**Background**

Fruit growers with low, closely planted trees spray ten or more times a season. A tractor sprayer is too tall for these rows, and its driver sits in the mist. They need a remote-controlled tracked orchard sprayer: a low, cabless air-blast machine that carries its own liquid and is driven from a safe distance. Buyers are small farms and contractors. It is a middle-priced product: cost matters, but so does repair with ordinary tools. About 200 will be built a year.

**Goals**

- Carry 310 litres (310 kg) of spray liquid.
- Spray at 20 bar to both sides and upward, covering at least 9 m in total width.
- Spray for four hours a day without mains power; any refuelling in the field takes minutes.
- Travel on 48 V electric power, 2,400 W rated in total, at 3.5 km/h or more.
- Travel for half an hour on level ground with all spraying machinery stopped, for sheds and the way home.
- With a full tank, climb 5 degrees continuously and 15 degrees for short stretches, and stand on 15 degrees without power.
- Turn round in a headland 2.5 m wide.

**Constraints**

- At most 2.1 m long, 1.1 m wide and 1.0 m high over everything that sticks out.
- Empty mass at most 550 kg, for a light trailer.
- Mean ground pressure with a full tank at most 45 kPa.
- Outdoor use in rain, mud and spray chemicals; washed down with a hose.
- Stop travel and spraying within one second of losing the radio link. An emergency stop must be within reach at the front and at the rear.
- Moving parts inside the body must be covered.

The designer's answer:

### What 810 kg asks of the ground and the drive

I allow 500 kg for the empty machine, so it works at 810 kg, or 7.9 kN. With a rolling drag of 10% of the weight, which is an assumption, each track needs:

- **5 degree climb:** (690 + 790) / 2 = 740 N. At the sprocket's 105 mm pitch radius that is 78 N m.
- **15 degree bank:** (2,060 + 770) / 2 = 1,415 N, or 149 N m.
- **Turn on the spot:** about 170 N m with a ground friction of 0.6.

The tracks are 150 mm wide with 730 mm between the end rollers. That gives 7,900 / (2 x 150 x 730) = 36 kPa. A 100 mm track of the same length would give 54 kPa and miss the limit.

### Battery for travel, petrol for air and liquid

Fan and pump take 2.5 + 2.35 = 4.85 kW. Four hours on a battery would need 19 kWh. At the 154 Wh/kg of the battery I use, that is about 125 kg. Even without engine and generator (about 42 kg), the machine would reach some 583 kg, over the limit.

So an 8.1 kW petrol engine drives fan, pump and a 2.5 kW generator. A 48 V, 40 Ah battery feeds the tracks, and the machine can travel with the engine stopped. On the level it draws about 1.2 kW, so four fifths of 1.92 kWh last over an hour.

### Tank ahead, engine bay behind, fan last

The tank fills the front, the engine bay follows, and the fan blows out of a ring at the rear, clear of tank and bay. Liquid ahead of the tracks' middle balances engine and fan behind it. A tank on top of the engine would be shorter, but the engine already reaches about 750 mm above the ground, which leaves 250 mm under the height limit.

Two 40 x 50 x 3 mm beams run under tank and engine bay, with a deck of 30 mm square tube on top. The tank's front cross member, 323 mm ahead of the front axle beam, takes about half the liquid: 1,500 N x 323 mm over two beams of 7,000 mm3 gives 35 MPa. The two axle beams, 60 x 40 x 4 mm, carry 2 kN at each end. It acts at the track's middle, 210 mm outside the main beam, and gives 47 MPa. S235 yields at 235 MPa, which leaves a factor of five for jolts on rough ground; the welds' fatigue must still be worked out.

### Two gearmotors instead of one and a differential

One 2,400 W motor with a differential and steering brakes can't drive the tracks in opposite directions. Two 1,200 W motors can, and the machine then sweeps a circle of about 2.1 m.

Each motor gives 3.8 N m at 3,000 rpm. Through 30:1 at 85% that is 97 N m at 100 rpm, with 270 N m at peak. Eleven teeth of 60 mm pitch give 66 m a minute, or 3.96 km/h. The 8 N m spring brake holds 240 N m at the sprocket, against 108 on a 15 degree slope.

At peak torque the track pulls with 2.6 kN on top of about 1 kN of tension in each strand. The sprocket's shaft then carries 4.6 kN between gearbox and outer bearing. It is 30 mm thick, in 42CrMo4, and sees about 130 MPa at the keyseat, without the notch effect; its fatigue has to be calculated before release.

With the sprocket in front, the pull runs round the rear idler, which takes 2 x 3.57 = 7.1 kN. An M16 rod holds it at 45 MPa; even class 4.6 yields at 240. A long nut moves the idler 25 mm out for wear and 35 mm in for fitting the track. There is no recoil spring. That is simple, but a stone between track and wheel loads the frame directly. That load isn't known yet; if rod, fork and frame can't bear it, a spring must be added.

### Slowing the fan down

A fan on the crankshaft would need no belt. But power grows with the cube of speed: at 3,600 rpm this fan would take 2.5 x (3,600 / 2,370)³ = 8.8 kW, more than the engine has. A 112:170 belt gives 2,370 rpm.

Nine moulded PA6-GF30 blades run 4.5 mm inside a 590 mm drum. Air turns over a cone and leaves through an 84 mm gap between thirteen vanes, at an estimated 2.8 m3/s and 28 m/s. The bottom third is closed, so that no air is wasted on the soil. The vanes stand about 100 mm apart, which would let a hand in to the blades. A guard of wires 8 mm apart therefore closes the drum between them, 46 mm from the blades. It is screwed to eight lugs, because welded in it would block the way to the fan unit's mounting bolts.

Pump (70:250, about 1,000 rpm) and generator (1:1) each have a groove of their own on the engine's pulley, so no belt carries another's load. The engine slides to tension all three, then pump and generator are set. A wall and two screwed guards cover the belts at the front and sides. The rear frame has openings behind the fan's and the generator's pulleys, and the fan's back plate stands 30 mm behind it, which would leave both pulleys within reach. A collar welded to that plate closes the gap round each opening to 2 mm. Neither has to come off: the generator's pulley ends 38 mm ahead of the plate, and a new belt, 12.7 mm wide, goes round it there.

The engine is bolted hard to an 8 mm tray, because rubber mounts would give way to the belts' pull. I estimate that it rocks on the tray at about 90 Hz. That clears its running speed of 60 Hz, but a four-stroke single fires at 30 Hz, and 90 is the third harmonic. The tray must be stiffened to bring the rocking between 90 and 120 Hz, clear of both. A run-up of the first machine must confirm this.

### Liquid from a folded tank

A moulded plastic tank needs a large tool for 200 a year, and a frame round it. Plates of 2 mm stainless 304, laser cut, folded and TIG welded, need no tool and resist the chemicals. The full section is 0.329 m2 over 688 mm, or 226 litres. The faceted nose brings the total to about 326. A tank 40 mm shorter would hold 313 to the roof, with no room for foam.

A sump near the middle of the floor feeds a three-plunger pump of 60 l/min. Twelve 1.2 mm tips use about 36 l/min at 20 bar, and the surplus stirs the tank. Two solenoid valves switch the left and right half rings.

### Pieces and processes at 200 a year

Most pieces are laser-cut and folded S235, or sawn tube, welded and powder coated. Doors and belt guards are 1.5 mm DC01. Lower rollers and idlers are cast iron, sand cast round a core and turned on the seats. Sprockets are cut from 450 HB wear plate, which needs no hardening. Only the fan blade, at 1,800 a year, earns an injection mould. Engine, pump, generator, gearmotors, tracks, bearings, valves and hoses are bought.

### Wiring that stays dry and comes out

Battery, controllers, contactor and control board sit in a gasketed tray under the tank. It is 116 mm high and the axle beams clear 133 mm, so it can be lowered and slid out to the rear. Cables leave through glands and are tied to the frame. The drives' current passes a 175 A fuse, a 160 A breaker and a contactor. Both stop buttons cut contactor, valves and engine relays. The rear one sits on a bracket at the rear rail, 163 mm behind the spray outlet. On the bay's rear wall it would lie about 280 mm inside the rail and just ahead of the outlet, and one would reach through the spray to stop the machine.

### Order of assembly and service

1. Weld and coat the chassis, then fit wheels and drives.
2. Fit the electrics tray and the tank.
3. Mount engine and pump with their belt, then the bay frame with its generator.
4. Bolt on the fan unit, screw in its inner guard and mount the blades, then fit the other two belts, the guards and the doors.
5. Fit guard and bumper, and the tracks last.

Two gull-wing doors on gas springs open the bay for fuel, oil and belts.

### Check against the brief

| Target | Verdict |
|---|---|
| 310 litres | Met; 326 to the roof, which leaves 16 for foam |
| 20 bar | Met by the ratings, pump 40, valves 50, hoses 60 bar; open until the pump's belt is checked |
| 9 m spray width | To be tested |
| Four hours a day | To be tested; the engine is refuelled from a can |
| 48 V, 2,400 W | Met, 2 x 1,200 W |
| 3.5 km/h | Met, 3.96 |
| Half an hour, engine off | Met by calculation, over an hour |
| 5 degrees continuous | Met with the assumed drag, 78 of 97 N m; to be tested on soft ground |
| 15 degrees, short | Met, 149 of 270 N m |
| Stand on 15 degrees | Met, 108 of 240 N m |
| 2.5 m headland | Met, about 2.1 m |
| Size | Met, 1,925 x 916 x 893 mm |
| 550 kg empty | Met by the sum of the parts, under 500; to be weighed |
| 45 kPa | Met, 36 |
| Rain and wash-down | To be tested, also with mud and spray chemicals |
| Radio-loss stop | To be tested |
| Stops front and rear | Both to be tested for reach; the rear button sits at the rail, 163 mm behind the spray outlet, but only 345 mm above the ground, and the front one only 367 mm. ISO 13850 advises 600 to 1,700 mm, so both must move up |
| Moving parts covered | To be tested; belts are covered at front and sides, and behind two pulleys by collars that leave 2 mm. Wires 8 mm apart stand between vanes and blades. Reach to belts and blades must be tested before sale |
| Middle price | Not costed |
| Ordinary tools | To be tested; screws take spanners and hex keys, and a wheel's bearings can be driven out with its own axle, but those pressed onto the sprocket shafts need a common two-jaw puller |

Weak spots that stay open:

- With the generator at full output the engine gives 7.95 of its 8.1 kW. If the fan takes more than estimated, the charging current must be cut.
- The pump's belt has next to no reserve on its small pulley, and must be checked against its maker's table. If it fails, a second belt is needed.
- On a 5 degree slope an estimated 5 to 8 litres stay in the tank. Buyers have yet to say whether that will do.
- The wire guard between vanes and blades costs some air, which the estimate of 2.8 m3/s leaves out, so the flow must be measured with it. Should the spray miss 9 m, the blades must change.

design.py (build123d, millimetres) builds the pieces and their assembly, and ends with product, the parts list, where each made piece names the folder of its shop programs. Its other words: bodies: what moves as one, the first standing still; joins: how the copies of a body hold; joints: a tree, each at 0 in the pose drawn; stops: copies that meet at the end of a range; loops: pins that close a linkage; couples: gears, screws, belts and cables; rolls: how it runs on the floor; cables: drawn only; order: each copy with the way it comes from, and how far; show: about six seconds of the product at work; along: threaded on before the wire is fixed; carries: the load of its use; yearly: how many are made in a year; spec: the ratings, loads, sizes and flows of such a product; drives: what moves each axis; tools: tool points with their payload. Part 1 of 5:

FILE: design.py
"""Remote-controlled tracked orchard sprayer. +x is the rear, -y the left side, x = 0 the seam between tank and power bay."""
import math
from itertools import combinations

from build123d import *


SIDES = (-1, 1)  # left, right
EDGE = 0.3  # cut edges of the large outer sheets and tubes are broken by this much; edge=0 gives such a piece as it leaves the laser

# Track 150 x 60 x 44 and its wheels
TRACK_Y, TRACK_W, LINKS, LINK_PITCH = 350, 150, 44, 60
CARCASS, TREAD, GUIDE_H = 16, 14, 20
ROLLER_R, ROLLER_PITCH, ROLLER_HUB_R = 55, 146, 30
ROLLER_Z = TREAD + CARCASS + ROLLER_R
ROLLER_XS = [-580 + ROLLER_PITCH * k for k in range(6)]
TEETH, SPROCKET_X, SPROCKET_Z, SPROCKET_T = 11, -701, 165, 20
SPROCKET_R = TEETH * LINK_PITCH / math.tau - CARCASS / 2
IDLER_X, IDLER_Z, IDLER_R, IDLER_RIM = 303, 169, 83, 22
CARRIER_X, CARRIER_R, CARRIER_NECK_R = -207, 40, 18.5
CARRIER_Z = SPROCKET_Z + SPROCKET_R - CARRIER_R + (IDLER_Z + IDLER_R - SPROCKET_Z - SPROCKET_R) * (CARRIER_X - SPROCKET_X) / (IDLER_X - SPROCKET_X)
TRACK_WHEELS = [(SPROCKET_X, SPROCKET_Z, SPROCKET_R), (ROLLER_XS[0], ROLLER_Z, ROLLER_R), (ROLLER_XS[-1], ROLLER_Z, ROLLER_R), (IDLER_X, IDLER_Z, IDLER_R)]
WHEEL_HALF, DISC_IN = 52, 28  # outer and inner faces of the twin discs
WHEEL_BEARING, HUB_BEARING = (20, 47, 14), (25, 52, 15)  # 6204 and 6205
SEAT_FLOOR, SEAT_GRIP, ACETAL_GRIP = WHEEL_HALF - WHEEL_BEARING[2], 0.016, 0.08  # the turning outer rings sit tight: 47 M7 in iron, more in acetal
SEAT_GAP, RING_RELIEF, PACK_PLAY = 0.3, 1.5, 0.4  # behind an outer ring, beside an inner ring, and between a wheel set and its plates
AXLE_SEAT, SHAFT_SEAT, HOUSING_SEAT = 19.99, 25.01, 52.02  # g6, k5 and H7
AXLE_HALF, AXLE_THREAD, AXLE_COLLAR, AXLE_SLOT, SPACER_D = 103, 16, 25, 16.5, 28

# Track frame, tensioner and drive
PLATE, FRAME_T, LUG_T, PLATE_IN, PLATE_TOP = 6, 8, 15, 64, 160
PLATE_OUT = PLATE_IN + FRAME_T
GUIDE, GUIDE_WALL, GUIDE_X = 50, 4.5, (-20, 135)
SLIDE, SLIDE_X, SLIDE_Z = 40, (-35, 190), PLATE_TOP + GUIDE / 2
SLIDE_BOLT_XS, SLIDE_SLOT, TENSION = (37, 101), 10.4, (-35, 25)  # 25 outward take up 48 of track, 1.8%
ROD_L, ROD_IN, ADJUSTER_X, ADJUSTER_L, ADJUSTER_PLAY = 140, 22, -143, 48, 0.5
HUB_D, HUB_PILOT, HUB_PCD, HUB_FLANGE, HUB_SPAN = 96, 50, 74, 12, (-62, 30)
HOUSING_D, HOUSING_T, HOUSING_PCD, BEARING_FLOAT = 105, 22, 84, 1.5  # the gearbox locates the shaft, and the outer bearing floats
SHAFT_D, SHAFT_COLLAR, SHAFT_SPAN, DRIVE_KEYS = 30, 36, (-151, 108), (-110, -5)
DRIVE_KEY, BELT_KEY, FAN_KEY = (8, 7, 50), (8, 7, 32), (6, 6, 32)  # DIN 6885 A
KEYWAYS, KEYSEATS = {8: (8.08, 3.3), 6: (6.06, 2.8)}, {8: 4, 6: 3.5}  # by the key's width: width (D10) and depth in the hub; depth in the shaft
GEARBOX_SPIGOT = 60
MOTOR_OFFSET, MOTOR_ANGLE, GEARBOX_BOLT_R, GEARBOX_BOLTS = 140, 163, 66, (78, 140, 220, 282)

# Chassis
DECK_Z, DECK_TUBE, DECK_Y, DECK_X = 353, 30, 401, (-845, 399)
CROSS_XS, CROSS_HOLE_YS, HOOP_BOLT_Y = (-830, -430, -150, 20, 384), (328, 354), 372
DECK_LOW, DECK_MID = DECK_Z - DECK_TUBE, DECK_Z - DECK_TUBE / 2
BEAM_Y, BEAM_W, BEAM_H, BEAM_X, ARM_BOLT_XS = 140, 40, 50, (-1020, 399), (-995, -945)
BEAM_LOW = DECK_LOW - BEAM_H
AXLE_BEAM, AXLE_BEAM_XS, AXLE_BEAM_TOP = (60, 40, 4), (-507, 77), 173  # 133 under them, so that the electrics tray, 116 high, slides out on the ground
TRAY_T, DRAIN_T, BELT_WALL_T = 8, 4, 4
TRAY_Z = DECK_LOW + TRAY_T
TRAY_NOTCH = (10, 60)  # depth and width, in the tray's rear edge: room for the rear rail's nuts and their spanner

# Tank: corners of its inside on the right half
SKIN = 2
TANK_REAR, FLOOR_Z, WAIST_Y, WAIST_Z, ROOF_Y, ROOF_Z, WAIST_X = -SKIN, DECK_Z + SKIN, 416, 622, 339, 763, -885
BROW, CREST, TIP, LIP, CHIN = (-690, ROOF_Y, ROOF_Z), (-974, 239, 702), (-1090, 239, 606), (-1115, 259, 523), (-1115, 259, 388)
WAIST, KEEL = (WAIST_X, WAIST_Y, WAIST_Z), (WAIST_X, WAIST_Y, FLOOR_Z)
ROOF_END, WAIST_END, FLOOR_END = (TANK_REAR, ROOF_Y, ROOF_Z), (TANK_REAR, WAIST_Y, WAIST_Z), (TANK_REAR, WAIST_Y, FLOOR_Z)
TANK_TOP = ROOF_Z + SKIN
BAFFLE_XS, SUCTION, RETURN = (-590, -150), (-280, 380), (0, 385)
SUMP_X, SUMP_Z, SUMP_D, SOCKET_HOLE = -510, 320, 108, 28
PICKUP_D, PICKUP_WALL, PICKUP_BEND, PICKUP_GAP = 28, 2, 42, 8
PICKUP_PATH = [(TANK_REAR, *SUCTION), (SUMP_X - SUCTION[0], *SUCTION), (SUMP_X, 0, SUCTION[1]), (SUMP_X, 0, SUMP_Z + PICKUP_GAP)]
DUCT_X, DUCT_Y, DUCT_Z = -92, (84, 316), 560  # the dry pocket through which the engine draws cold air from under the tank
G1, G1_PITCH, G14, G14_PITCH, SOCKET_D, SOCKET_L = 33.25, 2.309, 13.16, 1.337, 44, 22  # ISO 228
LID_X, LID_R, NECK_R, NECK_STUD_R, LID_HINGE, LID_SWING = -324, 160, 130, 150, (178, 18), 115
THROAT_R, SEAL_R, LID_LUGS, LID_TURN = 124, 136, (60, 180, 300), 20  # the lid's bayonet and seal
FOAM, FOAM_SET, SHIM = 3, 2, (20, 10.5, 2)  # gaskets free and squeezed; washers, left out or doubled to suit the weldments
SENDER, WALL_STUDS = (-88, -20), [(s * 60, 745) for s in SIDES]

# Power bay
BAY_X, BAY_Y, BAY_Z, HOOP_T, DOOR_T = (2, 402), 185, 802, 4, 1.5
SPINE_W, SPINE_T, BAY_TOP = 60, 6, BAY_Z + DOOR_T
HINGE_XS, HINGE_Y, HINGE_T, HINGE_W, DOOR_SWING = (75, 320), 31.5, 9, 30, 95
BASE_SCREWS, STRAP_SCREW_YS = [(-8, -24.5), (8, -24.5)], (25, 70)
STRUT_X, STRUT_FOOT, STRUT_HEAD, STRUT_PIN, DOOR_LUG_X = 17, (265, 761), (95, 786), (8, 16), 9  # gas springs: y and z of their eyes on hoop and door
DOOR_SECTION = [(HINGE_Y + 3, BAY_Z), (BAY_Y, BAY_Z), (ROOF_Y, ROOF_Z), (WAIST_Y, WAIST_Z), (WAIST_Y, DECK_Z + 2)]  # inside of the right door
DOOR_FLANGE, DOOR_RIB, DOOR_RIB_Z, DOOR_RIB_GAP = 16, 10, 582, 0.5  # depth of the flange along the hinges and of the lug's rib; where the rib ends, and its gap at the flange
LATCH_X, LATCH_Z, LATCH, LATCH_CUP, LATCH_SCREWS = 198, 415, 75, 52, 63
VENT_X, VENT_PITCH, VENT_ROW, VENT_SLOT = 285, 24, 12, (15, 5)
PANEL_Y, PANEL_X, PANEL_Z = -385, (BAY_X[0] + HOOP_T, 158), (446, 618)
GAUGE, BREAKER, BREAKER_SIZE, CHARGE_SOCKET = (48, 594), (122, 555), (54, 90, 44), (50, 468)
FUSES, FUSE_SIZE = {"Fuse": (24, 530), "Generator fuse": (50, 530), "Small fuse": (76, 530)}, (56, 24, 24)
FRONT_STOP, REAR_STOP = (-114, 367), (-262, 345)  # y and z on the guard plate, 1.6 m ahead of the spray, and on the rear rail's bracket, behind it
WINDOW, START_X = (340, 528, 54, 66), 351  # the opening in the left door: x, z and size; the start button behind it
CAMERA_Z, AERIAL_X, SENDER_LEAD = 785, 385, (-40, 777)

# Engine, pump, generator and belts: (y, z) of their shafts
ENGINE, PUMP, GENERATOR, FAN = (200, TRAY_Z + 133), (-268, TRAY_Z + 143), (-201, 671), (0, 565)
DRIVE_FACE, GENERATOR_FACE, FOOT_T = 300, 350, 12
ENGINE_SHIFT, PUMP_SHIFT, GENERATOR_SHIFT = (-22, 19), 9, (-22, 12)  # slots along y; each belt's centres grow by about 2% of its length
NECK_ROOM, SHORT_BELT = 4, GENERATOR_SHIFT[1]  # in a slot's end for a carriage bolt's square neck; in the guard for a new belt at its shortest
PUMP_BELT_X, FAN_BELT_X, GENERATOR_BELT_X = 322, 345, 368
PUMP_PULLEYS, FAN_PULLEYS, GENERATOR_PULLEYS = (38, 128), (59, 88), (59, 59)  # outside radii, on the engine and driven: 1000, 2370 and 3600 rpm
BELT_W, BELT_H, GROOVE_DEPTH = 12.7, 10, 13.8  # section SPA
GROOVE_ANGLES, SMALL_RIM_R = (34, 38), 62  # ISO 4183: the narrower groove up to a datum diameter of 118
ENGINE_FEET = [(x, y) for x in (-140, -30) for y in (-112, 112)]
PUMP_FEET = [(-130, -85), (-20, -85), (-152, 85), (-8, 85)]
GENERATOR_FEET, GENERATOR_TOP, GENERATOR_D, SCREEN_D = [(x, y) for x in (-120, -15) for y in (-40, 40)], 76, 136, 176
BRIDGE_Y, BRIDGE_Z = (-288, -122), (718, GENERATOR[1] + GENERATOR_TOP)  # inside of the channel that the generator hangs in
DRAW_X, DRAW_Z, DRAW_Y, DRAW_T, DRAW_LUG_Y, DRAW_NUT, NUT_BAR_T = 288, TRAY_Z + 40, 360, 5, 390, (8, 14, 6.5), 10  # the bolt that draws the engine outward
BELT_WALL_X, BELT_WALL_Y, BELT_WALL_TOP, BELT_WALL_SCREWS = (303, 326), (-245, 163), 488, [(319, s * 100) for s in SIDES]
BELT_GUARD_X, BELT_GUARD_LOW, BELT_GUARD_SCREW_X = (306.5, 393), 357, 345
BELT_GUARD_RIMS = [(-409, 361), (-409, 562), (-296, 715)], [(-114, 715), (60, 676), (296, 520), (296, 361)]  # inside of the left and right guard
BELT_GUARD_SCREWS = [(1, 0.25), (1, 0.75)], [(0, 0.85), (1, 0.75), (2, 0.7)]  # which flange, and how far along it
PUMP_PORT_X, PUMP_PORT_Y, BYPASS_Z, HOSE_DROP, HOSE_BEND, STRAINER_X = 150, -142, PUMP[1] + 90, (175, -20), 70, 118
VALVE_X, VALVE_Y, VALVE_Z = 295, 40, 285

# Fan
BACK_X, BACK_T, FLANGE_X, FLANGE_T, RIM_X, RIM_T = 432, 4, 520, 3, 669, 6
OUTLET_X = BACK_X + BACK_T
DRUM_R, DRUM_T, RIM_R, FAN_PLATE_R, GUARD_BOLT_R = 295, 2, 316, 325, 306
NOZZLE_R, NOZZLE_STEP, TEE_OFFSET, VANE_R = 300, 20, 15, 255
NOZZLE_ANGLES = [s * NOZZLE_STEP * (k + 0.5) for s in SIDES for k in range(6)]
VANE_ANGLES = [NOZZLE_STEP * k for k in range(-6, 7)]
STANDOFF_R, STANDOFF_ANGLES, FAN_FOOT_Y = 250, (-130, -30, 30, 130), 240
PAD_D, PAD_T, CONE_R, CONE_X, CONE_T, UCF_BOLTS, UCF_H = 150, 10, 215, 530, 1.5, 70, 35.8
FAN_HUB_X, FAN_HUB_L, FAN_HUB_R, FAN_SEAT = CONE_X + PAD_T + UCF_H + 1, 50, 105, 36
FAN_SHAFT_D, FAN_BORE, FAN_SHAFT_X = 25, 22, (334, FAN_HUB_X + FAN_HUB_L - 1)  # the end bolt clamps the hub on a shoulder
BLADES, BLADE_SCREW_RS, BLADE_HOLE, BLADE_ROOT_T, CLAMP_T = 9, (70, 92), 6.4, 4.5, 4
# At 2370 rpm the blades blow 2.8 m3/s through the outlet at 28 m/s, and take 2.5 kW
BLADE_ROWS = [(58, 30, 0, BLADE_ROOT_T, 0), (106, 52, 0, BLADE_ROOT_T, 0), (145, 92, 27, 4.5, 5), (215, 104, 18, 4, 5), (286, 104, 13, 2.6, 4)]  # radius, chord, pitch, thickness, camber

# Guard, bumper and rear rail
GUARD_X, GUARD_Y, GUARD_Z, GUARD_T, GUARD_LIP, LIP_RISE = -1167, 261, (347, 459), 3, 18, 6
WING_ANGLE, WING = 40, [(0, GUARD_Z[1]), (0, GUARD_Z[0]), (134, GUARD_Z[0]), (168, 388)]
LAMP_Y, LAMP_Z = 184, 392
BUMPER_D, BUMPER_WALL, BUMPER_BOLT, BUMPER_BEND = 30, 2.5, (-1156, 248), 64
BUMPER_PATH = [(-1114, -386, 270), (-1199, -326, 270), (-1199, 326, 270), (-1114, 386, 270)]
RAIL_D, RAIL_X, RAIL_Y, RAIL_Z, RAIL_BEND, STAY_T = 28, 697, 394, 292, 112, 5
RAIL_PATH = [(DECK_X[1] + PLATE, -RAIL_Y, RAIL_Z), (RAIL_X, -RAIL_Y, RAIL_Z), (RAIL_X, RAIL_Y, RAIL_Z), (DECK_X[1] + PLATE, RAIL_Y, RAIL_Z)]
RAIL_ARM_X, RAIL_LOW = (605, 630), RAIL_Z - RAIL_D / 2

# Electrics tray and what it holds: centre (x, y) and size
BOX_X, BOX_Y, BOX_Z, BOX_T, BOX_LIP = (-435, -25), 205, 153, 4, 38
WELD_NUT, BOX_FOAM = (5, 10, 4), (15, 6)  # the nuts under the lid stop the tray when the foam is squeezed by a third
BOX_TOP = BEAM_LOW - BOX_T
BOX_RIM = BOX_TOP - WELD_NUT[2]
BOX_SCREWS = [(x, s * (BOX_Y + 29)) for x in (-400, -230, -60) for s in SIDES]
GLAND_YS, GLAND_Z, GLAND_D, GLAND_H = (-178, -141, -104, -67, -30), 225, 25, 30
BREATHERS = (1, 4)  # the holes of the front wall that take a vent plug
LARGE_GROMMET, SMALL_GROMMET, HOOP_GROMMET = (50, 42), (30, 24), (12, 8)  # hole and bore
RISER, HOSE_HOLE, AERIAL_HOLE, STARTER_HOLE = (66, -215), (HOSE_DROP[0] + 7, HOSE_DROP[1]), (345, 0), (335, 250)  # in the engine tray
BATTERY, BATTERY_SIZE, STRAP_T, STRAP_FOOT, PAD, PAD_SET = (-230, 93), (350, 210, 105), 3, 26, 4, 2.8
BATTERY_POSTS, BATTERY_POST_Z = (-45, 60), 85  # the terminals lie clear of the strap
STARTER_BATTERY, STARTER_SIZE = (205, 218), (150, 87, 105)  # under the engine tray
UNITS = {"Motor controller": ([(-340, -155), (-340, -60)], (150, 80, 45)), "Contactor": ([(-222, -112)], (56, 45, 65)), "Key relay": ([(-217, -175)], (30, 28, 30)),
         "Precharge resistor": ([(-217, -146)], (28, 16, 15)), "Converter": ([(-195, -52)], (56, 55, 28)), "Receiver": ([(-95, -50)], (52, 42, 14))}
EAR, EAR_T = 8, 3
BOARD, BOARD_SIZE, BOARD_HOLES, BOARD_T, BOARD_LIFT = (-109, -140), (148, 90), (138, 80), 2, 10
POWER_PLUGS = {"left lamp": 0, "right lamp": 1, "stop buttons": 2.5, "contactor": 4, "key relay": 5, "left valve": 6, "right valve": 7, "run relay": 8, "start relay": 9}  # places in their row
STOP_LEAD = 6  # each stop button's cable leaves its end of their four-way plug
PLUGS = {**{name: (12 * k - 54, 35) for name, k in POWER_PLUGS.items()}, "supply": (-64, 4), "receiver": (66, 10), "instruments": (66, -12), "left drive": (-22, -38), "right drive": (-2, -38)}  # on the board

# Fasteners by thread: across flats, bolt head, nylon-insert nut
HEXAGON = {8: (13, 5.3, 9.2), 10: (16, 6.4, 11.4), 12: (18, 7.5, 14.4)}
LARGE_WASHERS = {8: (24, 8.4, 2), 10: (25, 10.5, 4)}  # ISO 7093, DIN 7349


# ---------------------------------------------------------------- features that many pieces share

def block(x0, x1, y0, y1, z0, z1, r=0, axis=Axis.Z, mode=Mode.ADD):
    """A box between faces, its edges along axis rounded by r."""
    solid = Solid.make_box(abs(x1 - x0), abs(y1 - y0), abs(z1 - z0), Plane((min(x0, x1), min(y0, y1), min(z0, z1))))
    add(solid.fillet(r, solid.edges().filter_by(axis)) if r else solid, mode=mode)


def rod(start, end, d, mode=Mode.ADD):
    way = Vector(end) - Vector(start)
    add(Solid.make_cylinder(d / 2, way.length, Plane(start, z_dir=way)), mode=mode)


def bore(start, end, d):
    rod(start, end, d, Mode.SUBTRACT)


def hexagon(flats, z0, z1, mode=Mode.ADD):
    corners = [(*polar(flats / math.sqrt(3), 60 * k), z0) for k in range(6)]
    add(Solid.extrude(Face(Wire.make_polygon(corners)), (0, 0, z1 - z0)), mode=mode)


def revolved(profile, mode=Mode.ADD, start=0, angle=360):
    """A profile of (radius, z) turned about z."""
    revolve(Face(Wire.make_polygon([(*polar(r, start), z) for r, z in profile])), Axis.Z, angle, mode=mode)


def polar(r, degrees):
    return r * math.cos(math.radians(degrees)), r * math.sin(math.radians(degrees))


def both_ends(half):
    """A profile that is the same on both sides of z = 0."""
    return half + [(r, -z) for r, z in reversed(half)]


def both_sides(half):
    """An outline that is the same left and right."""
    return half + [(-y, z) for y, z in reversed(half)]


def left(p):
    return p[0], -p[1], p[2]


def tangent_angles(wheels):
    """Outward normal of each straight of a band round wheels (x, y, radius), counter-clockwise."""
    return [math.degrees(math.atan2(b[1] - a[1], b[0] - a[0]) - math.acos((a[2] - b[2]) / math.dist(a[:2], b[:2]))) for a, b in zip(wheels, wheels[1:] + wheels[:1])]


def band(wheels, grow=0):
    """The arcs and straights of a taut band round wheels."""
    angles, edges = tangent_angles(wheels), []
    on = lambda wheel, angle: Vector(wheel[:2]) + Vector(polar(wheel[2] + grow, angle))
    for k, wheel in enumerate(wheels):
        start, wrap = angles[k - 1], (angles[k] - angles[k - 1]) % 360
        edges.append(Edge.make_three_point_arc(*(on(wheel, start + wrap * f) for f in (0, 0.5, 1))))
        edges.append(Edge.make_line(on(wheel, angles[k]), on(wheels[(k + 1) % len(wheels)], angles[k])))
    return edges


def hull(wheels, grow=0):
    return Face(Wire(band(wheels, grow)))


def folded(facets, t, outward):
    """Sheet t thick on flat facets, on the outward side of the first, bent to a radius of t where two facets share an edge."""
    corners = [[Vector(p) for p in facet] for facet in facets]
    faces = [Face(Wire.make_polygon(c)) for c in corners]
    first = faces[0].normal_at()
    normals, folds, bends = {0: first if first.dot(Vector(outward)) > 0 else -first}, [], []
    for i, j in combinations(range(len(facets)), 2):
        shared = [p for p in corners[i] if any((p - q).length < 1e-6 for q in corners[j])]
        if len(shared) == 2:
            start, along, length = shared[0], (shared[1] - shared[0]).normalized(), (shared[1] - shared[0]).length
            inward = [(w - along * w.dot(along)).normalized() for w in (faces[k].center() - start for k in (i, j))]
            angle, hinge = inward[1].get_angle(-inward[0]), inward[1].cross(inward[0])
            normals[j] = normals[i].rotate(Axis((0, 0, 0), hinge), angle)
            r = 2 * t if inward[1].dot(normals[i]) > 0 else -t
            folds.append((i, j, start, along, length, inward, hinge, angle, r, abs(r) * math.tan(math.radians(angle / 2))))
    for i, j, start, along, length, inward, *_, setback in folds:
        for k, way in zip((i, j), inward):
            strip = [start + along * u + way * v for u, v in ((-50, -1), (length + 50, -1), (length + 50, setback), (-50, setback))]
            faces[k] = faces[k].cut(Face(Wire.make_polygon(strip))).faces()[0]
    for i, j, start, along, length, inward, hinge, angle, r, setback in folds:
        ends = [[w.dot(along) for w in (Vector(v) - start for v in faces[k].vertices()) if abs(w.dot(way) - setback) < 1e-4 and -50 < w.dot(along) < length + 50] for k, way in zip((i, j), inward)]
        a, b = (start + inward[0] * setback + along * u for u in (max(map(min, ends)), min(map(max, ends))))
        edge = Face(Wire.make_polygon([a, b, b + normals[i] * t, a + normals[i] * t]))
        bends.append(Solid.revolve(edge, angle, Axis(a + normals[i] * r, hinge)))
    flats = [Solid.extrude(face, normals[k] * t) for k, face in enumerate(faces)]
    add(flats[0].fuse(*flats[1:], *bends))


def cut_edges(sheet, t):
    """The edges between a sheet's two faces and its cuts."""
    through = lambda e: e.geom_type == GeomType.LINE and abs(e.length - t) < 1e-4
    return [e for cut in sheet.faces() if any(map(through, cut.edges())) for e in cut.edges() if not through(e)]


def break_edges(edges, edge):
    if edge:
        chamfer(edges, edge)


def strip_across_x(section, x0, x1):
    """Facets of a sheet whose section (y, z) runs from x0 to x1."""
    return [[(x0, *a), (x1, *a), (x1, *b), (x0, *b)] for a, b in zip(section, section[1:])]


def tube_section(w, h, wall):
    with BuildSketch() as section:
        RectangleRounded(w, h, wall * 1.5)
        RectangleRounded(w - 2 * wall, h - 2 * wall, wall * 0.5, mode=Mode.SUBTRACT)
    return section.sketch


def keyway(key, shaft_d, z):
    """A DIN 6885 keyseat on the +x side of a shaft along z."""
    with BuildSketch(Plane.YZ.offset(shaft_d / 2 - KEYSEATS[key[0]])) as seat:
        with Locations((0, z)):
            SlotOverall(key[2], key[0], rotation=90)
    extrude(seat.sketch, amount=10, dir=(1, 0, 0), mode=Mode.SUBTRACT)


def hub_keyway(bore_d, z0, z1, key=BELT_KEY):
    width, depth = KEYWAYS[key[0]]
    block(0, bore_d / 2 + depth, -width / 2, width / 2, z0, z1, mode=Mode.SUBTRACT)


def make_tube(path, d, wall, bend):
    with BuildPart() as tube:
        with BuildLine() as line:
            FilletPolyline(*path, radius=bend)
        with BuildSketch(Plane(path[0], z_dir=Vector(path[1]) - Vector(path[0]))):
            Circle(d / 2)
            Circle(d / 2 - wall, mode=Mode.SUBTRACT)
        sweep(path=line.wire())
    return tube.part


def make_ring(d, bore_d, length):
    with BuildPart() as ring:
        rod((0, 0, 0), (0, 0, length), d)
        bore((0, 0, 0), (0, 0, length), bore_d)
    return ring.part


def make_mirrored(piece):
    with BuildPart() as twin:
        add(mirror(piece, Plane.XZ, mode=Mode.PRIVATE))
    return twin.part


# ---------------------------------------------------------------- standard parts

def make_bolt(d, length):
    flats, head, _ = HEXAGON[d]
    with BuildPart() as bolt:
        hexagon(flats, 0, head)
        rod((0, 0, 0), (0, 0, -length), d)
    return bolt.part


def make_carriage_bolt(length):
    """M10; its square neck stands in a slot, so that one spanner serves."""
    with BuildPart() as bolt:
        revolved([(0, 0), (11.5, 0), (11.5, 1), (7, 3.8), (0, 4.8)])
        block(-5.2, 5.2, -5.2, 5.2, -3.6, 0, 1)
        rod((0, 0, 0), (0, 0, -length), 10)
    return bolt.part


def make_cap_screw(d, length):
    with BuildPart() as screw:
        rod((0, 0, 0), (0, 0, d), {3: 5.5, 4: 7, 5: 8.5, 6: 10, 8: 13}[d])
        rod((0, 0, 0), (0, 0, -length), d)
        hexagon({3: 2.5, 4: 3, 5: 4, 6: 5, 8: 6}[d], 0.45 * d, d, Mode.SUBTRACT)
    return screw.part


def make_pin(d, length):
    with BuildPart() as pin:
        rod((0, 0, 0), (0, 0, length), d)
    return pin.part


def make_weld_stud(d, flange, length):
    with BuildPart() as stud:
        revolved([(0, -0.02), (flange / 2, -0.02), (flange / 2, 0.8), (d / 2, 0.8), (d / 2, length), (0, length)])
    return stud.part


def make_set_screw(d, length):
    with BuildPart() as screw:
        rod((0, 0, 0), (0, 0, -length), d)
        hexagon(d / 2, -0.39 * length, 0, Mode.SUBTRACT)
    return screw.part


def make_nut(d, flats, height, flange=0):
    with BuildPart() as nut:
        hexagon(flats, 0, height)
        if flange:
            revolved([(0, 0), (flange / 2, 0), (flange / 2, 2.4), (flats / 2 - 1, 5), (0, 5)])
        bore((0, 0, 0), (0, 0, height), d)
    return nut.part


def make_lock_nut(d):
    flats, _, height = HEXAGON[d]
    with BuildPart() as nut:
        hexagon(flats, 0, 0.74 * height)
        rod((0, 0, 0), (0, 0, height), 0.9 * flats)
        bore((0, 0, 0), (0, 0, height), d)
    return nut.part


def make_key(key):
    with BuildPart() as part:
        with BuildSketch(Plane.YZ):
            SlotOverall(key[2], key[0], rotation=90)
        extrude(amount=key[1])
    return part.part


def make_inner_ring(bearing):
    return make_ring(bearing[0] + 8.6, bearing[0], bearing[2])


def make_outer_ring(bearing):
    d, outside, width = bearing
    with BuildPart() as ring:
        seal, race = d / 2 + 4.35, outside / 2 - 3.5
        revolved([(outside / 2, 0), (outside / 2, width), (race, width), (race, width - 0.3), (seal, width - 0.3), (seal, 0.3), (race, 0.3), (race, 0)])
    return ring.part


def make_adjuster_rod():
    with BuildPart() as part:
        rod((0, 0, 0), (0, 0, -ROD_L), AXLE_THREAD)
    return part.part


# ---------------------------------------------------------------- tracks and wheels

def make_track():
    """Rubber track with steel cores: a ribbed chevron and two guide lugs on each core, a window between cores."""
    edges = band(TRACK_WHEELS, CARCASS / 2)
    pitch, half = sum(e.length for e in edges) / LINKS, TRACK_W / 2

    def link(s):
        for edge in edges:
            if s <= edge.length:
                ahead = edge.tangent_at(s / edge.length)
                return Plane(edge.position_at(s / edge.length), x_dir=ahead, z_dir=ahead.cross(Vector(0, 0, 1))).location
            s -= edge.length

    cores, windows = [link(pitch * k) for k in range(LINKS)], [link(pitch * (k + 0.5)) for k in range(LINKS)]
    chevron = [(-12, 14), (-12, -14), (-12, -30), (4, -half), (30, -half), (14, -30), (12, -14), (12, 14), (14, 30), (30, half), (4, half), (-12, 30)]
    lug = Solid.extrude(Face(Wire.make_polygon([(s, v, -2) for s, v in chevron])), (0, 0, TREAD + CARCASS))
    lug = lug.cut(*(Solid.make_box(60, 3, 20, Plane((-20, s * v - 1.5, CARCASS / 2 + TREAD - 3))) for s in SIDES for v in (39, 51, 63)))
    foot, top = 2 - CARCASS / 2, -CARCASS / 2 - GUIDE_H
    horns = [Solid.extrude(Face(Wire.make_polygon([(-13, v, foot), (13, v, foot), (6, v, top), (-6, v, top)])), (0, 12, 0)) for v in (-25, 13)]
    window = Solid.make_box(32, 24, 40, Plane((-16, -12, -20)))
    with BuildPart() as track:
        extrude(hull(TRACK_WHEELS, CARCASS) - hull(TRACK_WHEELS), amount=half, both=True)
        add([at * solid for at in cores for solid in (lug, *horns)])
        extrude(hull(TRACK_WHEELS, CARCASS + TREAD), amount=TRACK_W, both=True, mode=Mode.INTERSECT)
        add([at * window for at in windows], mode=Mode.SUBTRACT)
    return track.part


def wheel_bore(clear, grip=SEAT_GRIP):
    """Two 6204 seats with lead-ins, and the bore between them. The bearings are pressed by both rings up to the axle's collar; the shoulders face the outer rings only."""
    seat, floor = (WHEEL_BEARING[1] - grip) / 2, SEAT_FLOOR - SEAT_GAP
    relief = [(WHEEL_CLEAR / 2, floor - RING_RELIEF), (clear / 2, floor - RING_RELIEF)] if clear < WHEEL_CLEAR else []
    return [(seat + 0.8, WHEEL_HALF), (seat, WHEEL_HALF - 0.8), (seat, floor), (WHEEL_CLEAR / 2, floor), *relief]


WHEEL_CLEAR, CARRIER_CLEAR, ROLLER_WEB = 38, 27, 3  # bores between the seats; draft of the discs' inner faces
ROLLER_PROFILE = [(ROLLER_HUB_R, DISC_IN - ROLLER_WEB), (ROLLER_R, DISC_IN), (ROLLER_R, WHEEL_HALF - 1), (ROLLER_R - 1, WHEEL_HALF)]
CARRIER_PROFILE = [(CARRIER_NECK_R, DISC_IN), (CARRIER_R, DISC_IN), (CARRIER_R, WHEEL_HALF - 1), (CARRIER_R - 1, WHEEL_HALF)]
IDLER_WEB = 18  # thick enough to feed the cored hub as the iron freezes
IDLER_HUB_R, IDLER_CHAMFER = 31, 1
IDLER_SIDE = [(IDLER_R - 12, IDLER_RIM / 2), (IDLER_R - 15, IDLER_WEB / 2), (36, IDLER_WEB / 2), (33, 12)]  # as cast
IDLER_PROFILE = [(IDLER_R, IDLER_RIM / 2 - IDLER_CHAMFER), (IDLER_R - IDLER_CHAMFER, IDLER_RIM / 2), *IDLER_SIDE, (IDLER_HUB_R, WHEEL_HALF - IDLER_CHAMFER), (IDLER_HUB_R - IDLER_CHAMFER, WHEEL_HALF)]
CAST_FILLET, IDLER_FILLETS = 3, IDLER_SIDE[1:]


def make_wheel(profile, corners=()):
    with BuildPart() as wheel:
        with BuildSketch(Plane.XZ) as section:
            Polygon(*both_ends(profile), align=None)
            if corners:
                fillet([v for v in section.vertices() if (round(v.X, 3), round(abs(v.Y), 3)) in corners], CAST_FILLET)
        revolve(axis=Axis.Z)
    return wheel.part


def make_roller():
    return make_wheel(ROLLER_PROFILE + wheel_bore(WHEEL_CLEAR), ROLLER_PROFILE[:1])


def make_carrier_roller():
    return make_wheel(CARRIER_PROFILE + wheel_bore(CARRIER_CLEAR, ACETAL_GRIP))


def make_idler():
    return make_wheel(IDLER_PROFILE + wheel_bore(WHEEL_CLEAR), IDLER_FILLETS)


AXLE_PROFILE = [(AXLE_THREAD / 2 - 1.5, AXLE_HALF), (AXLE_THREAD / 2, AXLE_HALF - 1.5), (AXLE_THREAD / 2, PLATE_IN - 0.5), (AXLE_SEAT / 2 - 0.5, PLATE_IN - 0.5),
                (AXLE_SEAT / 2, PLATE_IN - 1.5), (AXLE_SEAT / 2, SEAT_FLOOR), (AXLE_COLLAR / 2, SEAT_FLOOR)]


def make_axle():
    with BuildPart() as axle:
        revolved(both_ends([(0, AXLE_HALF), *AXLE_PROFILE]))
    return axle.part


SPACER_BORE, SPACER_L = WHEEL_BEARING[0] + 0.3, PLATE_IN - WHEEL_HALF - PACK_PLAY / 2
SPACER_LEAD = [(SPACER_D / 2 - 1, SPACER_L), (SPACER_D / 2, SPACER_L - 1)]


def make_spacer():
    """Its chamfer leads the wheel set in between the plates, which the axle's nuts then draw onto it."""
    with BuildPart() as spacer:
        revolved([(SPACER_BORE / 2, 0), (SPACER_BORE / 2, SPACER_L), *SPACER_LEAD, (SPACER_D / 2, 0)])
    return spacer.part


# ---------------------------------------------------------------- track frame and tensioner

def make_side_plate(edge, nose_r, nose_hole, bolts, bolt_d, beam_xs=()):
    """Scalloped plate; the axles go into slots, the drive through its nose."""
    with BuildPart() as plate:
        with BuildSketch() as outline:
            first, last, scallop = ROLLER_XS[0], ROLLER_XS[-1], ROLLER_Z - 3
            Polygon((first, scallop), (last, scallop), (last + 15, PLATE_TOP - 30), (last - 15, PLATE_TOP), (first, PLATE_TOP), align=None)
            add(hull([(SPROCKET_X, SPROCKET_Z, nose_r), (first, ROLLER_Z, 42), (first + 50, PLATE_TOP - 30, 30)]))
            add(hull([(CARRIER_X, PLATE_TOP - 10, 32), (CARRIER_X, CARRIER_Z, 20)]))
            add(hull([(last, ROLLER_Z, 42), (last + 14, ROLLER_Z + 10, 38)]))
            with Locations([(x, ROLLER_Z) for x in ROLLER_XS[1:-1]]):
                Circle(42)
            fillet([v for v in outline.vertices() if abs(v.Y - scallop) < 1e-6], 3)
            with Locations([(x, ROLLER_Z - 30) for x in ROLLER_XS], (CARRIER_X, CARRIER_Z + 30)):
                SlotCenterToCenter(60, AXLE_SLOT, rotation=90, mode=Mode.SUBTRACT)
            with Locations([(x, ROLLER_Z - 45) for x in ROLLER_XS], (CARRIER_X, CARRIER_Z + 22)):  # lead-ins
                RegularPolygon(AXLE_SLOT / 2 + 6, 4, mode=Mode.SUBTRACT)
            for x in beam_xs:
                with Locations((x, AXLE_BEAM_TOP)):
                    Rectangle(AXLE_BEAM[0] + 16, AXLE_BEAM[1], align=(Align.CENTER, Align.MAX))
            with Locations((SPROCKET_X, SPROCKET_Z)):
                Circle(nose_hole / 2, mode=Mode.SUBTRACT)
                with Locations(bolts):
                    Circle(bolt_d / 2, mode=Mode.SUBTRACT)
        extrude(amount=FRAME_T / 2, both=True)
        break_edges([e for face in plate.faces().filter_by(Axis.Z) for e in face.outer_wire().edges()], edge)
    return plate.part


def make_outer_plate(edge=EDGE):
    return make_side_plate(edge, 55, 45, [polar(HOUSING_PCD / 2, 60 * k) for k in range(6)], 8)


def make_inner_plate(edge=EDGE):
    return make_side_plate(edge, 78, GEARBOX_SPIGOT + 0.4, [polar(GEARBOX_BOLT_R, MOTOR_ANGLE + a) for a in GEARBOX_BOLTS], 8, AXLE_BEAM_XS)


def make_top_plate(edge=EDGE):
    with BuildPart() as plate:
        block(ROLLER_XS[0] + 30, GUIDE_X[1], -PLATE_IN, PLATE_IN, -FRAME_T, 0)
        block(ADJUSTER_X + 8, ADJUSTER_X + ADJUSTER_L - 8, -32, 32, -FRAME_T, 0, 5, mode=Mode.SUBTRACT)  # room for the spanner's head
        break_edges(plate.faces().filter_by(Axis.Z).edges(), edge)
    return plate.part


def make_guide():
    with BuildPart() as guide:
        extrude(Plane.YZ.offset(GUIDE_X[0]) * tube_section(GUIDE, GUIDE, GUIDE_WALL), amount=GUIDE_X[1] - GUIDE_X[0])
        for x in SLIDE_BOLT_XS:
            bore((x, -GUIDE, 0), (x, GUIDE, 0), SLIDE_SLOT)
    return guide.part


SLIDE_SLOT_X = (SLIDE_BOLT_XS[0] - TENSION[1] + 0.2, SLIDE_BOLT_XS[1] - TENSION[0] - 0.2)
SLIDE_R, SLIDE_TAP, SLIDE_DRILL = 3, ROD_IN + 4, ROD_IN + 10


def make_slide():
    with BuildPart() as slide:
        block(*SLIDE_X, -SLIDE / 2, SLIDE / 2, -SLIDE / 2, SLIDE / 2, SLIDE_R, Axis.X)
        with BuildSketch(Plane.XZ):
            with Locations((sum(SLIDE_SLOT_X) / 2, 0)):
                SlotCenterToCenter(SLIDE_SLOT_X[1] - SLIDE_SLOT_X[0], SLIDE_SLOT)
        extrude(amount=SLIDE, both=True, mode=Mode.SUBTRACT)
        bore((SLIDE_X[0], 0, 0), (SLIDE_X[0] + SLIDE_TAP, 0, 0), AXLE_THREAD)
        bore((SLIDE_X[0], 0, 0), (SLIDE_X[0] + SLIDE_DRILL, 0, 0), AXLE_THREAD - 2)
    return slide.part


def make_adjuster_lug():
    with BuildPart() as lug:
        with BuildSketch(Plane.YZ):
            with Locations((0, -2.5)):
                Rectangle(GUIDE - 6, GUIDE - 5)
            Circle(AXLE_THREAD / 2 + 0.75, mode=Mode.SUBTRACT)
        extrude(amount=LUG_T)
    return lug.part


FORK_X, FORK_Z = SLIDE_X[1], (SLIDE_Z - 24, SLIDE_Z + 25)


def make_fork_back():
    with BuildPart() as back:
        block(FORK_X, FORK_X + LUG_T, -PLATE_IN, PLATE_IN, *FORK_Z)
    return back.part


def make_fork_leg():
    low, high = FORK_Z
    with BuildPart() as leg:
        with BuildSketch():
            Polygon((FORK_X, low), (FORK_X + 41, low), (IDLER_X - 10, IDLER_Z - 23), (IDLER_X + 22, IDLER_Z - 23), (IDLER_X + 22, IDLER_Z + 22), (FORK_X + 41, high), (FORK_X, high), align=None)
            with Locations((IDLER_X + 20, IDLER_Z)):
                SlotCenterToCenter(40, AXLE_SLOT, mode=Mode.SUBTRACT)
        extrude(amount=FRAME_T / 2, both=True)
    return leg.part


def make_fork_rib():
    with BuildPart() as rib:
        with BuildSketch():
            RectangleRounded(72, 32, 3, rotation=-10)
            RectangleRounded(56, 16, 3, rotation=-10, mode=Mode.SUBTRACT)
        extrude(amount=PLATE / 2, both=True)
    return rib.part


# ---------------------------------------------------------------- track drive; z points outboard from the track's middle

def make_sprocket():
    with BuildPart() as sprocket:
        with BuildSketch():
            Circle(SPROCKET_R)
            with PolarLocations(0, TEETH, start_angle=180 / TEETH):
                Polygon((SPROCKET_R - 3, -13), (SPROCKET_R + 8, -10.5), (SPROCKET_R + 15, -5), (SPROCKET_R + 15, 5), (SPROCKET_R + 8, 10.5), (SPROCKET_R - 3, 13), align=None)
            Circle(HUB_PILOT / 2 + 0.2, mode=Mode.SUBTRACT)
            with PolarLocations(HUB_PCD / 2, 6, start_angle=30):
                Circle(4.5, mode=Mode.SUBTRACT)
        extrude(amount=SPROCKET_T / 2, both=True)
    return sprocket.part


HUB_PROFILE = [(HUB_PILOT / 2 - 1, HUB_SPAN[0]), (HUB_PILOT / 2, HUB_SPAN[0] + 1), (HUB_PILOT / 2, SPROCKET_T / 2), (HUB_D / 2, SPROCKET_T / 2),
               (HUB_D / 2, SPROCKET_T / 2 + HUB_FLANGE), (HUB_PILOT / 2, SPROCKET_T / 2 + HUB_FLANGE), (HUB_PILOT / 2, HUB_SPAN[1])]


def make_sprocket_hub():
    with BuildPart() as hub:
        revolved([*HUB_PROFILE, (SHAFT_D / 2, HUB_SPAN[1]), (SHAFT_D / 2, HUB_SPAN[0])])
        hub_keyway(SHAFT_D, *HUB_SPAN)
        with PolarLocations(HUB_PCD / 2, 6, start_angle=30):
            Cylinder(4, 100, mode=Mode.SUBTRACT)
    return hub.part


BEARING_START = PLATE_OUT + BEARING_FLOAT
BEARING_END = BEARING_START + HUB_BEARING[2]
SHAFT_R = SHAFT_D / 2 - 0.015
SHAFT_INBOARD = [(SHAFT_R - 1, SHAFT_SPAN[0]), (SHAFT_R, SHAFT_SPAN[0] + 1), (SHAFT_R, HUB_SPAN[1]), (SHAFT_COLLAR / 2, HUB_SPAN[1])]
SHAFT_OUTBOARD = [(AXLE_THREAD / 2 - 1.5, SHAFT_SPAN[1]), (AXLE_THREAD / 2, SHAFT_SPAN[1] - 1.5), (AXLE_THREAD / 2, BEARING_END - 3.5), (SHAFT_SEAT / 2 - 0.5, BEARING_END - 3.5),
                  (SHAFT_SEAT / 2, BEARING_END - 4.5), (SHAFT_SEAT / 2, BEARING_START), (SHAFT_COLLAR / 2 - 2, BEARING_START), (SHAFT_COLLAR / 2, BEARING_START - 2)]


END_TAP, END_DRILL, END_WASHER, SLEEVE_END = 30, 35, (40, 10.5, 4), SHAFT_SPAN[0] - 1


def end_hole(z, inward):
    """The profile of the M10 hole in a shaft's end, from its point outward."""
    return [(r, z + inward * depth) for r, depth in ((0, END_DRILL + 2.5), (4.25, END_DRILL), (4.25, END_TAP), (5, END_TAP), (5, 0))]


def make_drive_shaft():
    with BuildPart() as shaft:
        revolved([*end_hole(SHAFT_SPAN[0], 1), *SHAFT_INBOARD, *SHAFT_OUTBOARD[::-1], (0, SHAFT_SPAN[1])])
        for z in DRIVE_KEYS:
            keyway(DRIVE_KEY, SHAFT_D, z)
    return shaft.part


def make_end_washer():
    return make_ring(*END_WASHER)


HOUSING_LIP, HOUSING_DEPTH = 43, HUB_BEARING[2] + 2 * BEARING_FLOAT
HOUSING_BORE = [(HOUSING_SEAT / 2 + 0.8, 0), (HOUSING_SEAT / 2, 0.8), (HOUSING_SEAT / 2, HOUSING_DEPTH), (HOUSING_LIP / 2, HOUSING_DEPTH), (HOUSING_LIP / 2, HOUSING_T)]


def make_hub_housing():
    """It has no pilot: it lines itself up on the shaft before its bolts are tightened."""
    with BuildPart() as housing:
        revolved([*HOUSING_BORE, (HOUSING_D / 2 - 1, HOUSING_T), (HOUSING_D / 2, HOUSING_T - 1), (HOUSING_D / 2, 0)])
        with PolarLocations(HOUSING_PCD / 2, 6):
            Cylinder(4.5, 100, mode=Mode.SUBTRACT)
    return housing.part

def make_gearmotor():
    """Offset gearbox, finned motor and brake; z = 0 on the inner plate, x toward the motor."""
    with BuildPart() as case:
        rod((0, 0, 0), (0, 0, -10), 154)
        revolved([(0, 0), (GEARBOX_SPIGOT / 2, 0), (GEARBOX_SPIGOT / 2, 4), (GEARBOX_SPIGOT / 2 - 1, 5), (0, 5)])
        extrude(Pos(0, 0, -10) * hull([(0, 0, 50), (MOTOR_OFFSET, 0, 56)]), amount=70, dir=(0, 0, -1))
        for x, y in ((70, 53), (MOTOR_OFFSET, 55), (70, -53), (MOTOR_OFFSET, -55)):  # bosses of the case's screws
            rod((x, y, -20), (x, y, -70), 16)
        rod((MOTOR_OFFSET, 0, -80), (MOTOR_OFFSET, 0, -220), 108)
        for z in range(-95, -215, -20):
            rod((MOTOR_OFFSET, 0, z), (MOTOR_OFFSET, 0, z - 8), 120)
        rod((MOTOR_OFFSET, 0, -220), (MOTOR_OFFSET, 0, -262), 96)
        rod((MOTOR_OFFSET, 0, -241), (MOTOR_OFFSET + 95, 0, -241), 8)  # the brake's release lever, which latches for towing
        rod((MOTOR_OFFSET + 75, 0, -241), (MOTOR_OFFSET + 100, 0, -241), 16)
        block(MOTOR_OFFSET - 78, MOTOR_OFFSET - 40, -22, 22, -205, -155, 5)
        bore((0, 0, 5), (0, 0, -80), 48.2)
        with Locations([polar(GEARBOX_BOLT_R, a) for a in GEARBOX_BOLTS]):
            Cylinder(4.5, 20, mode=Mode.SUBTRACT)
    return case.part


def make_gearmotor_output():
    with BuildPart() as sleeve:
        add(Pos(0, 0, SLEEVE_END) * make_ring(48, SHAFT_D, HUB_SPAN[0] - SLEEVE_END))
        hub_keyway(SHAFT_D, -200, 0)
    return sleeve.part


# ---------------------------------------------------------------- chassis

DECK_TUBE_WALL, BEAM_WALL = 2.5, 3
DECK_SLEEVE, BEAM_SLEEVE, SLEEVE_PLAY = (14, 9, DECK_TUBE), (16, 11, BEAM_W), 0.1  # they keep the bolts from crushing the tubes
CROSS_HALF, AXLE_BEAM_HALF = DECK_Y - DECK_TUBE / 2, TRACK_Y - PLATE_OUT


def make_deck_rail():
    with BuildPart() as rail:
        extrude(Plane.YZ.offset(DECK_X[0]) * tube_section(DECK_TUBE, DECK_TUBE, DECK_TUBE_WALL), amount=DECK_X[1] - DECK_X[0])
        chamfer(rail.faces().filter_by(Axis.X).edges(), EDGE)
    return rail.part


def make_cross_member():
    with BuildPart() as member:
        extrude(Plane.XZ * tube_section(DECK_TUBE, DECK_TUBE, DECK_TUBE_WALL), amount=CROSS_HALF, both=True)
        chamfer(member.faces().filter_by(Axis.Y).edges(), EDGE)
        for s in SIDES:
            bore((0, s * HOOP_BOLT_Y, -20), (0, s * HOOP_BOLT_Y, 20), DECK_SLEEVE[0] + SLEEVE_PLAY)
            for y in CROSS_HOLE_YS:
                bore((-20, s * y, 0), (20, s * y, 0), DECK_SLEEVE[0] + SLEEVE_PLAY)
    return member.part


def make_main_beam():
    with BuildPart() as beam:
        extrude(Plane.YZ.offset(BEAM_X[0]) * tube_section(BEAM_W, BEAM_H, BEAM_WALL), amount=BEAM_X[1] - BEAM_X[0])
        for x in ARM_BOLT_XS:
            bore((x, -BEAM_W, 0), (x, BEAM_W, 0), BEAM_SLEEVE[0] + SLEEVE_PLAY)
    return beam.part


def make_deck_sleeve():
    return make_ring(*DECK_SLEEVE)


def make_beam_sleeve():
    return make_ring(*BEAM_SLEEVE)


def make_post():
    with BuildPart() as post:
        extrude(tube_section(BEAM_W, BEAM_W, BEAM_WALL), amount=BEAM_LOW - AXLE_BEAM_TOP)
    return post.part


def make_axle_beam():
    with BuildPart() as beam:
        extrude(Plane.XZ * tube_section(*AXLE_BEAM), amount=AXLE_BEAM_HALF, both=True)
    return beam.part


def make_engine_tray():
    with BuildPart() as tray:
        with BuildSketch():
            with Locations(((CROSS_XS[3] + CROSS_XS[4]) / 2, 0)):
                Rectangle(CROSS_XS[4] - CROSS_XS[3] - DECK_TUBE, 2 * CROSS_HALF)
            with Locations([(DRIVE_FACE + x, ENGINE[0] + y + sum(ENGINE_SHIFT) / 2) for x, y in ENGINE_FEET]):
                SlotCenterToCenter(ENGINE_SHIFT[1] - ENGINE_SHIFT[0] + 2 * NECK_ROOM, 11, rotation=90, mode=Mode.SUBTRACT)
            with Locations([(DRIVE_FACE + x, PUMP[0] + y) for x, y in PUMP_FEET]):
                SlotCenterToCenter(2 * (PUMP_SHIFT + NECK_ROOM), 11, rotation=90, mode=Mode.SUBTRACT)
            with Locations([(VALVE_X, s * VALVE_Y / 2) for s in SIDES]):
                Circle(3.3, mode=Mode.SUBTRACT)
            with Locations([(CROSS_XS[4] - DECK_TUBE / 2, s * sum(CROSS_HOLE_YS) / 2) for s in SIDES]):
                RectangleRounded(2 * TRAY_NOTCH[0], TRAY_NOTCH[1], 4, mode=Mode.SUBTRACT)
            for holes, d in (((RISER, HOSE_HOLE), LARGE_GROMMET[0]), ((AERIAL_HOLE, STARTER_HOLE), SMALL_GROMMET[0]), (STARTER_SCREWS, 4), (BELT_WALL_SCREWS, 6)):
                with Locations(*holes):
                    Circle(d / 2, mode=Mode.SUBTRACT)
        extrude(amount=TRAY_T)
    return tray.part


def make_drain_plate(edge=EDGE):
    """It closes the main beams' front ends and carries the drain tap."""
    with BuildPart() as plate:
        with BuildSketch():
            with Locations((0, BEAM_LOW + BEAM_H / 2)):
                RectangleRounded(2 * BEAM_Y + BEAM_W - 2, BEAM_H - 2, 4)
            with Locations((0, DRAIN_Z)):
                Circle(30)
                Circle(17, mode=Mode.SUBTRACT)
        extrude(amount=DRAIN_T)
        break_edges([e for face in plate.faces().filter_by(Axis.Z) for e in face.outer_wire().edges()], edge)
    return plate.part


def make_draw_lug():
    with BuildPart() as lug:
        block(-15, 15, DECK_Z - DRAW_Z, 14, 0, FRAME_T)
        bore((0, 0, 0), (0, 0, FRAME_T), 9)
    return lug.part


def make_latch_keeper():
    """It is bent in or out until the door shuts without rattle."""
    with BuildPart() as keeper:
        block(-20, 20, -1.5, 1.5, 0, 24)
    return keeper.part


# ---------------------------------------------------------------- tank: plates meet corner to corner and are TIG welded

def across(*corners):
    """Facets that span the tank from left to right between neighbouring corners."""
    return [[a, b, left(b), left(a)] for a, b in zip(corners, corners[1:])]


NECK_STUDS = [polar(NECK_STUD_R, 30 + 60 * k) for k in range(6)]  # welded on, so that no hole leads into the tank
SENDER_R, SENDER_STUDS, NUT_SEAT = 28, [polar(21, 120 * k) for k in range(3)], 3
NECK_HOLE, SENDER_HOLE = 2 * NECK_R + 11, 22
TANK_SECTION = both_sides([FLOOR_END[1:], WAIST_END[1:], ROOF_END[1:]])


def break_outer_edges(plate, edge):
    """Along the straight outer edges of a tank plate; the inner edges stay sharp, and meet their neighbours' at the root of the weld."""
    middle, cuts, wedges = Vector(SUMP_X, 0, LIP[2]), set(cut_edges(plate, SKIN)), []
    for face in plate.faces().filter_by(GeomType.PLANE):
        out = face.normal_at()
        if edge and out.dot(face.center() - middle) > 0 and face.area > 3000:
            for line in (e for e in face.outer_wire().edges() if e in cuts and e.length > 10):
                way = line.tangent_at(0)
                start, inward = line.position_at(0) + way, out.cross(way)
                inward *= math.copysign(1, inward.dot(face.center() - start))
                wedge = [start + (inward * u + out * v) * edge for u, v in ((2, 1), (-1, -2), (-1, 1))]
                wedges.append(Solid.extrude(Face(Wire.make_polygon(wedge)), way * (line.length - 2)))
    if wedges:
        add(wedges, mode=Mode.SUBTRACT)


def make_tank_roof(edge=EDGE):
    with BuildPart() as roof:
        folded(across(ROOF_END, BROW, CREST, TIP, LIP), SKIN, (0, 0, 1))
        for centre, d in (((LID_X, 0), NECK_HOLE), (SENDER, SENDER_HOLE)):
            bore((*centre, ROOF_Z), (*centre, TANK_TOP), d)
        break_outer_edges(roof.part, edge)
    return roof.part


def make_tank_floor(edge=EDGE):
    with BuildPart() as floor:
        folded(across(FLOOR_END, KEEL, CHIN, LIP), SKIN, (0, 0, -1))
        bore((SUMP_X, 0, DECK_Z), (SUMP_X, 0, FLOOR_Z), SUMP_D - 2 * SKIN)
        block(DUCT_X + 4, TANK_REAR - 6, DUCT_Y[0] + 4, DUCT_Y[1] - 4, DECK_Z, FLOOR_Z, 8, mode=Mode.SUBTRACT)
        break_outer_edges(floor.part, edge)
    return floor.part


def make_tank_side(edge=EDGE):
    with BuildPart() as side:
        folded([[FLOOR_END, KEEL, WAIST, WAIST_END], [WAIST_END, WAIST, BROW, ROOF_END]], SKIN, (0, 1, 0))
        break_outer_edges(side.part, edge)
    return side.part


def make_tank_cheek(edge=EDGE):
    with BuildPart() as cheek:
        folded([[KEEL, CHIN, LIP, WAIST], [WAIST, LIP, TIP]], SKIN, (0, 1, 0))
        break_outer_edges(cheek.part, edge)
    return cheek.part


def make_tank_shoulder(edge=EDGE):
    """The sunken pair of triangles between nose and side."""
    with BuildPart() as shoulder:
        folded([[BROW, WAIST, TIP], [BROW, TIP, CREST]], SKIN, (0, 0, 1))
        break_outer_edges(shoulder.part, edge)
    return shoulder.part


def make_left_tank_side(edge=EDGE):
    return make_mirrored(make_tank_side(edge))


def make_left_tank_cheek(edge=EDGE):
    return make_mirrored(make_tank_cheek(edge))


def make_left_tank_shoulder(edge=EDGE):
    return make_mirrored(make_tank_shoulder(edge))


def make_tank_wall():
    with BuildPart() as wall:
        with BuildSketch(Plane.YZ.offset(TANK_REAR)):
            Polygon(*TANK_SECTION, align=None)
            for centre, d in ((SUCTION, PICKUP_D - 2 * PICKUP_WALL), (RETURN, SOCKET_HOLE)):
                with Locations(centre):
                    Circle(d / 2, mode=Mode.SUBTRACT)
            with Locations((ENGINE[0] + sum(ENGINE_SHIFT) / 2, ENGINE[1])):  # the engine's air screen stands in the duct
                SlotCenterToCenter(ENGINE_SHIFT[1] - ENGINE_SHIFT[0], SCREEN_D + 8, mode=Mode.SUBTRACT)
        extrude(amount=SKIN)
    return wall.part


def make_air_duct():
    corners = [(TANK_REAR, DUCT_Y[0]), (DUCT_X, DUCT_Y[0]), (DUCT_X, DUCT_Y[1]), (TANK_REAR, DUCT_Y[1])]
    with BuildPart() as duct:
        folded([[(*a, FLOOR_Z), (*b, FLOOR_Z), (*b, DUCT_Z), (*a, DUCT_Z)] for a, b in zip(corners, corners[1:])], SKIN, (0, -1, 0))
    return duct.part


def make_duct_end():
    with BuildPart() as end:
        block(DUCT_X - SKIN, TANK_REAR, DUCT_Y[0] - SKIN, DUCT_Y[1] + SKIN, DUCT_Z, DUCT_Z + SKIN)
    return end.part
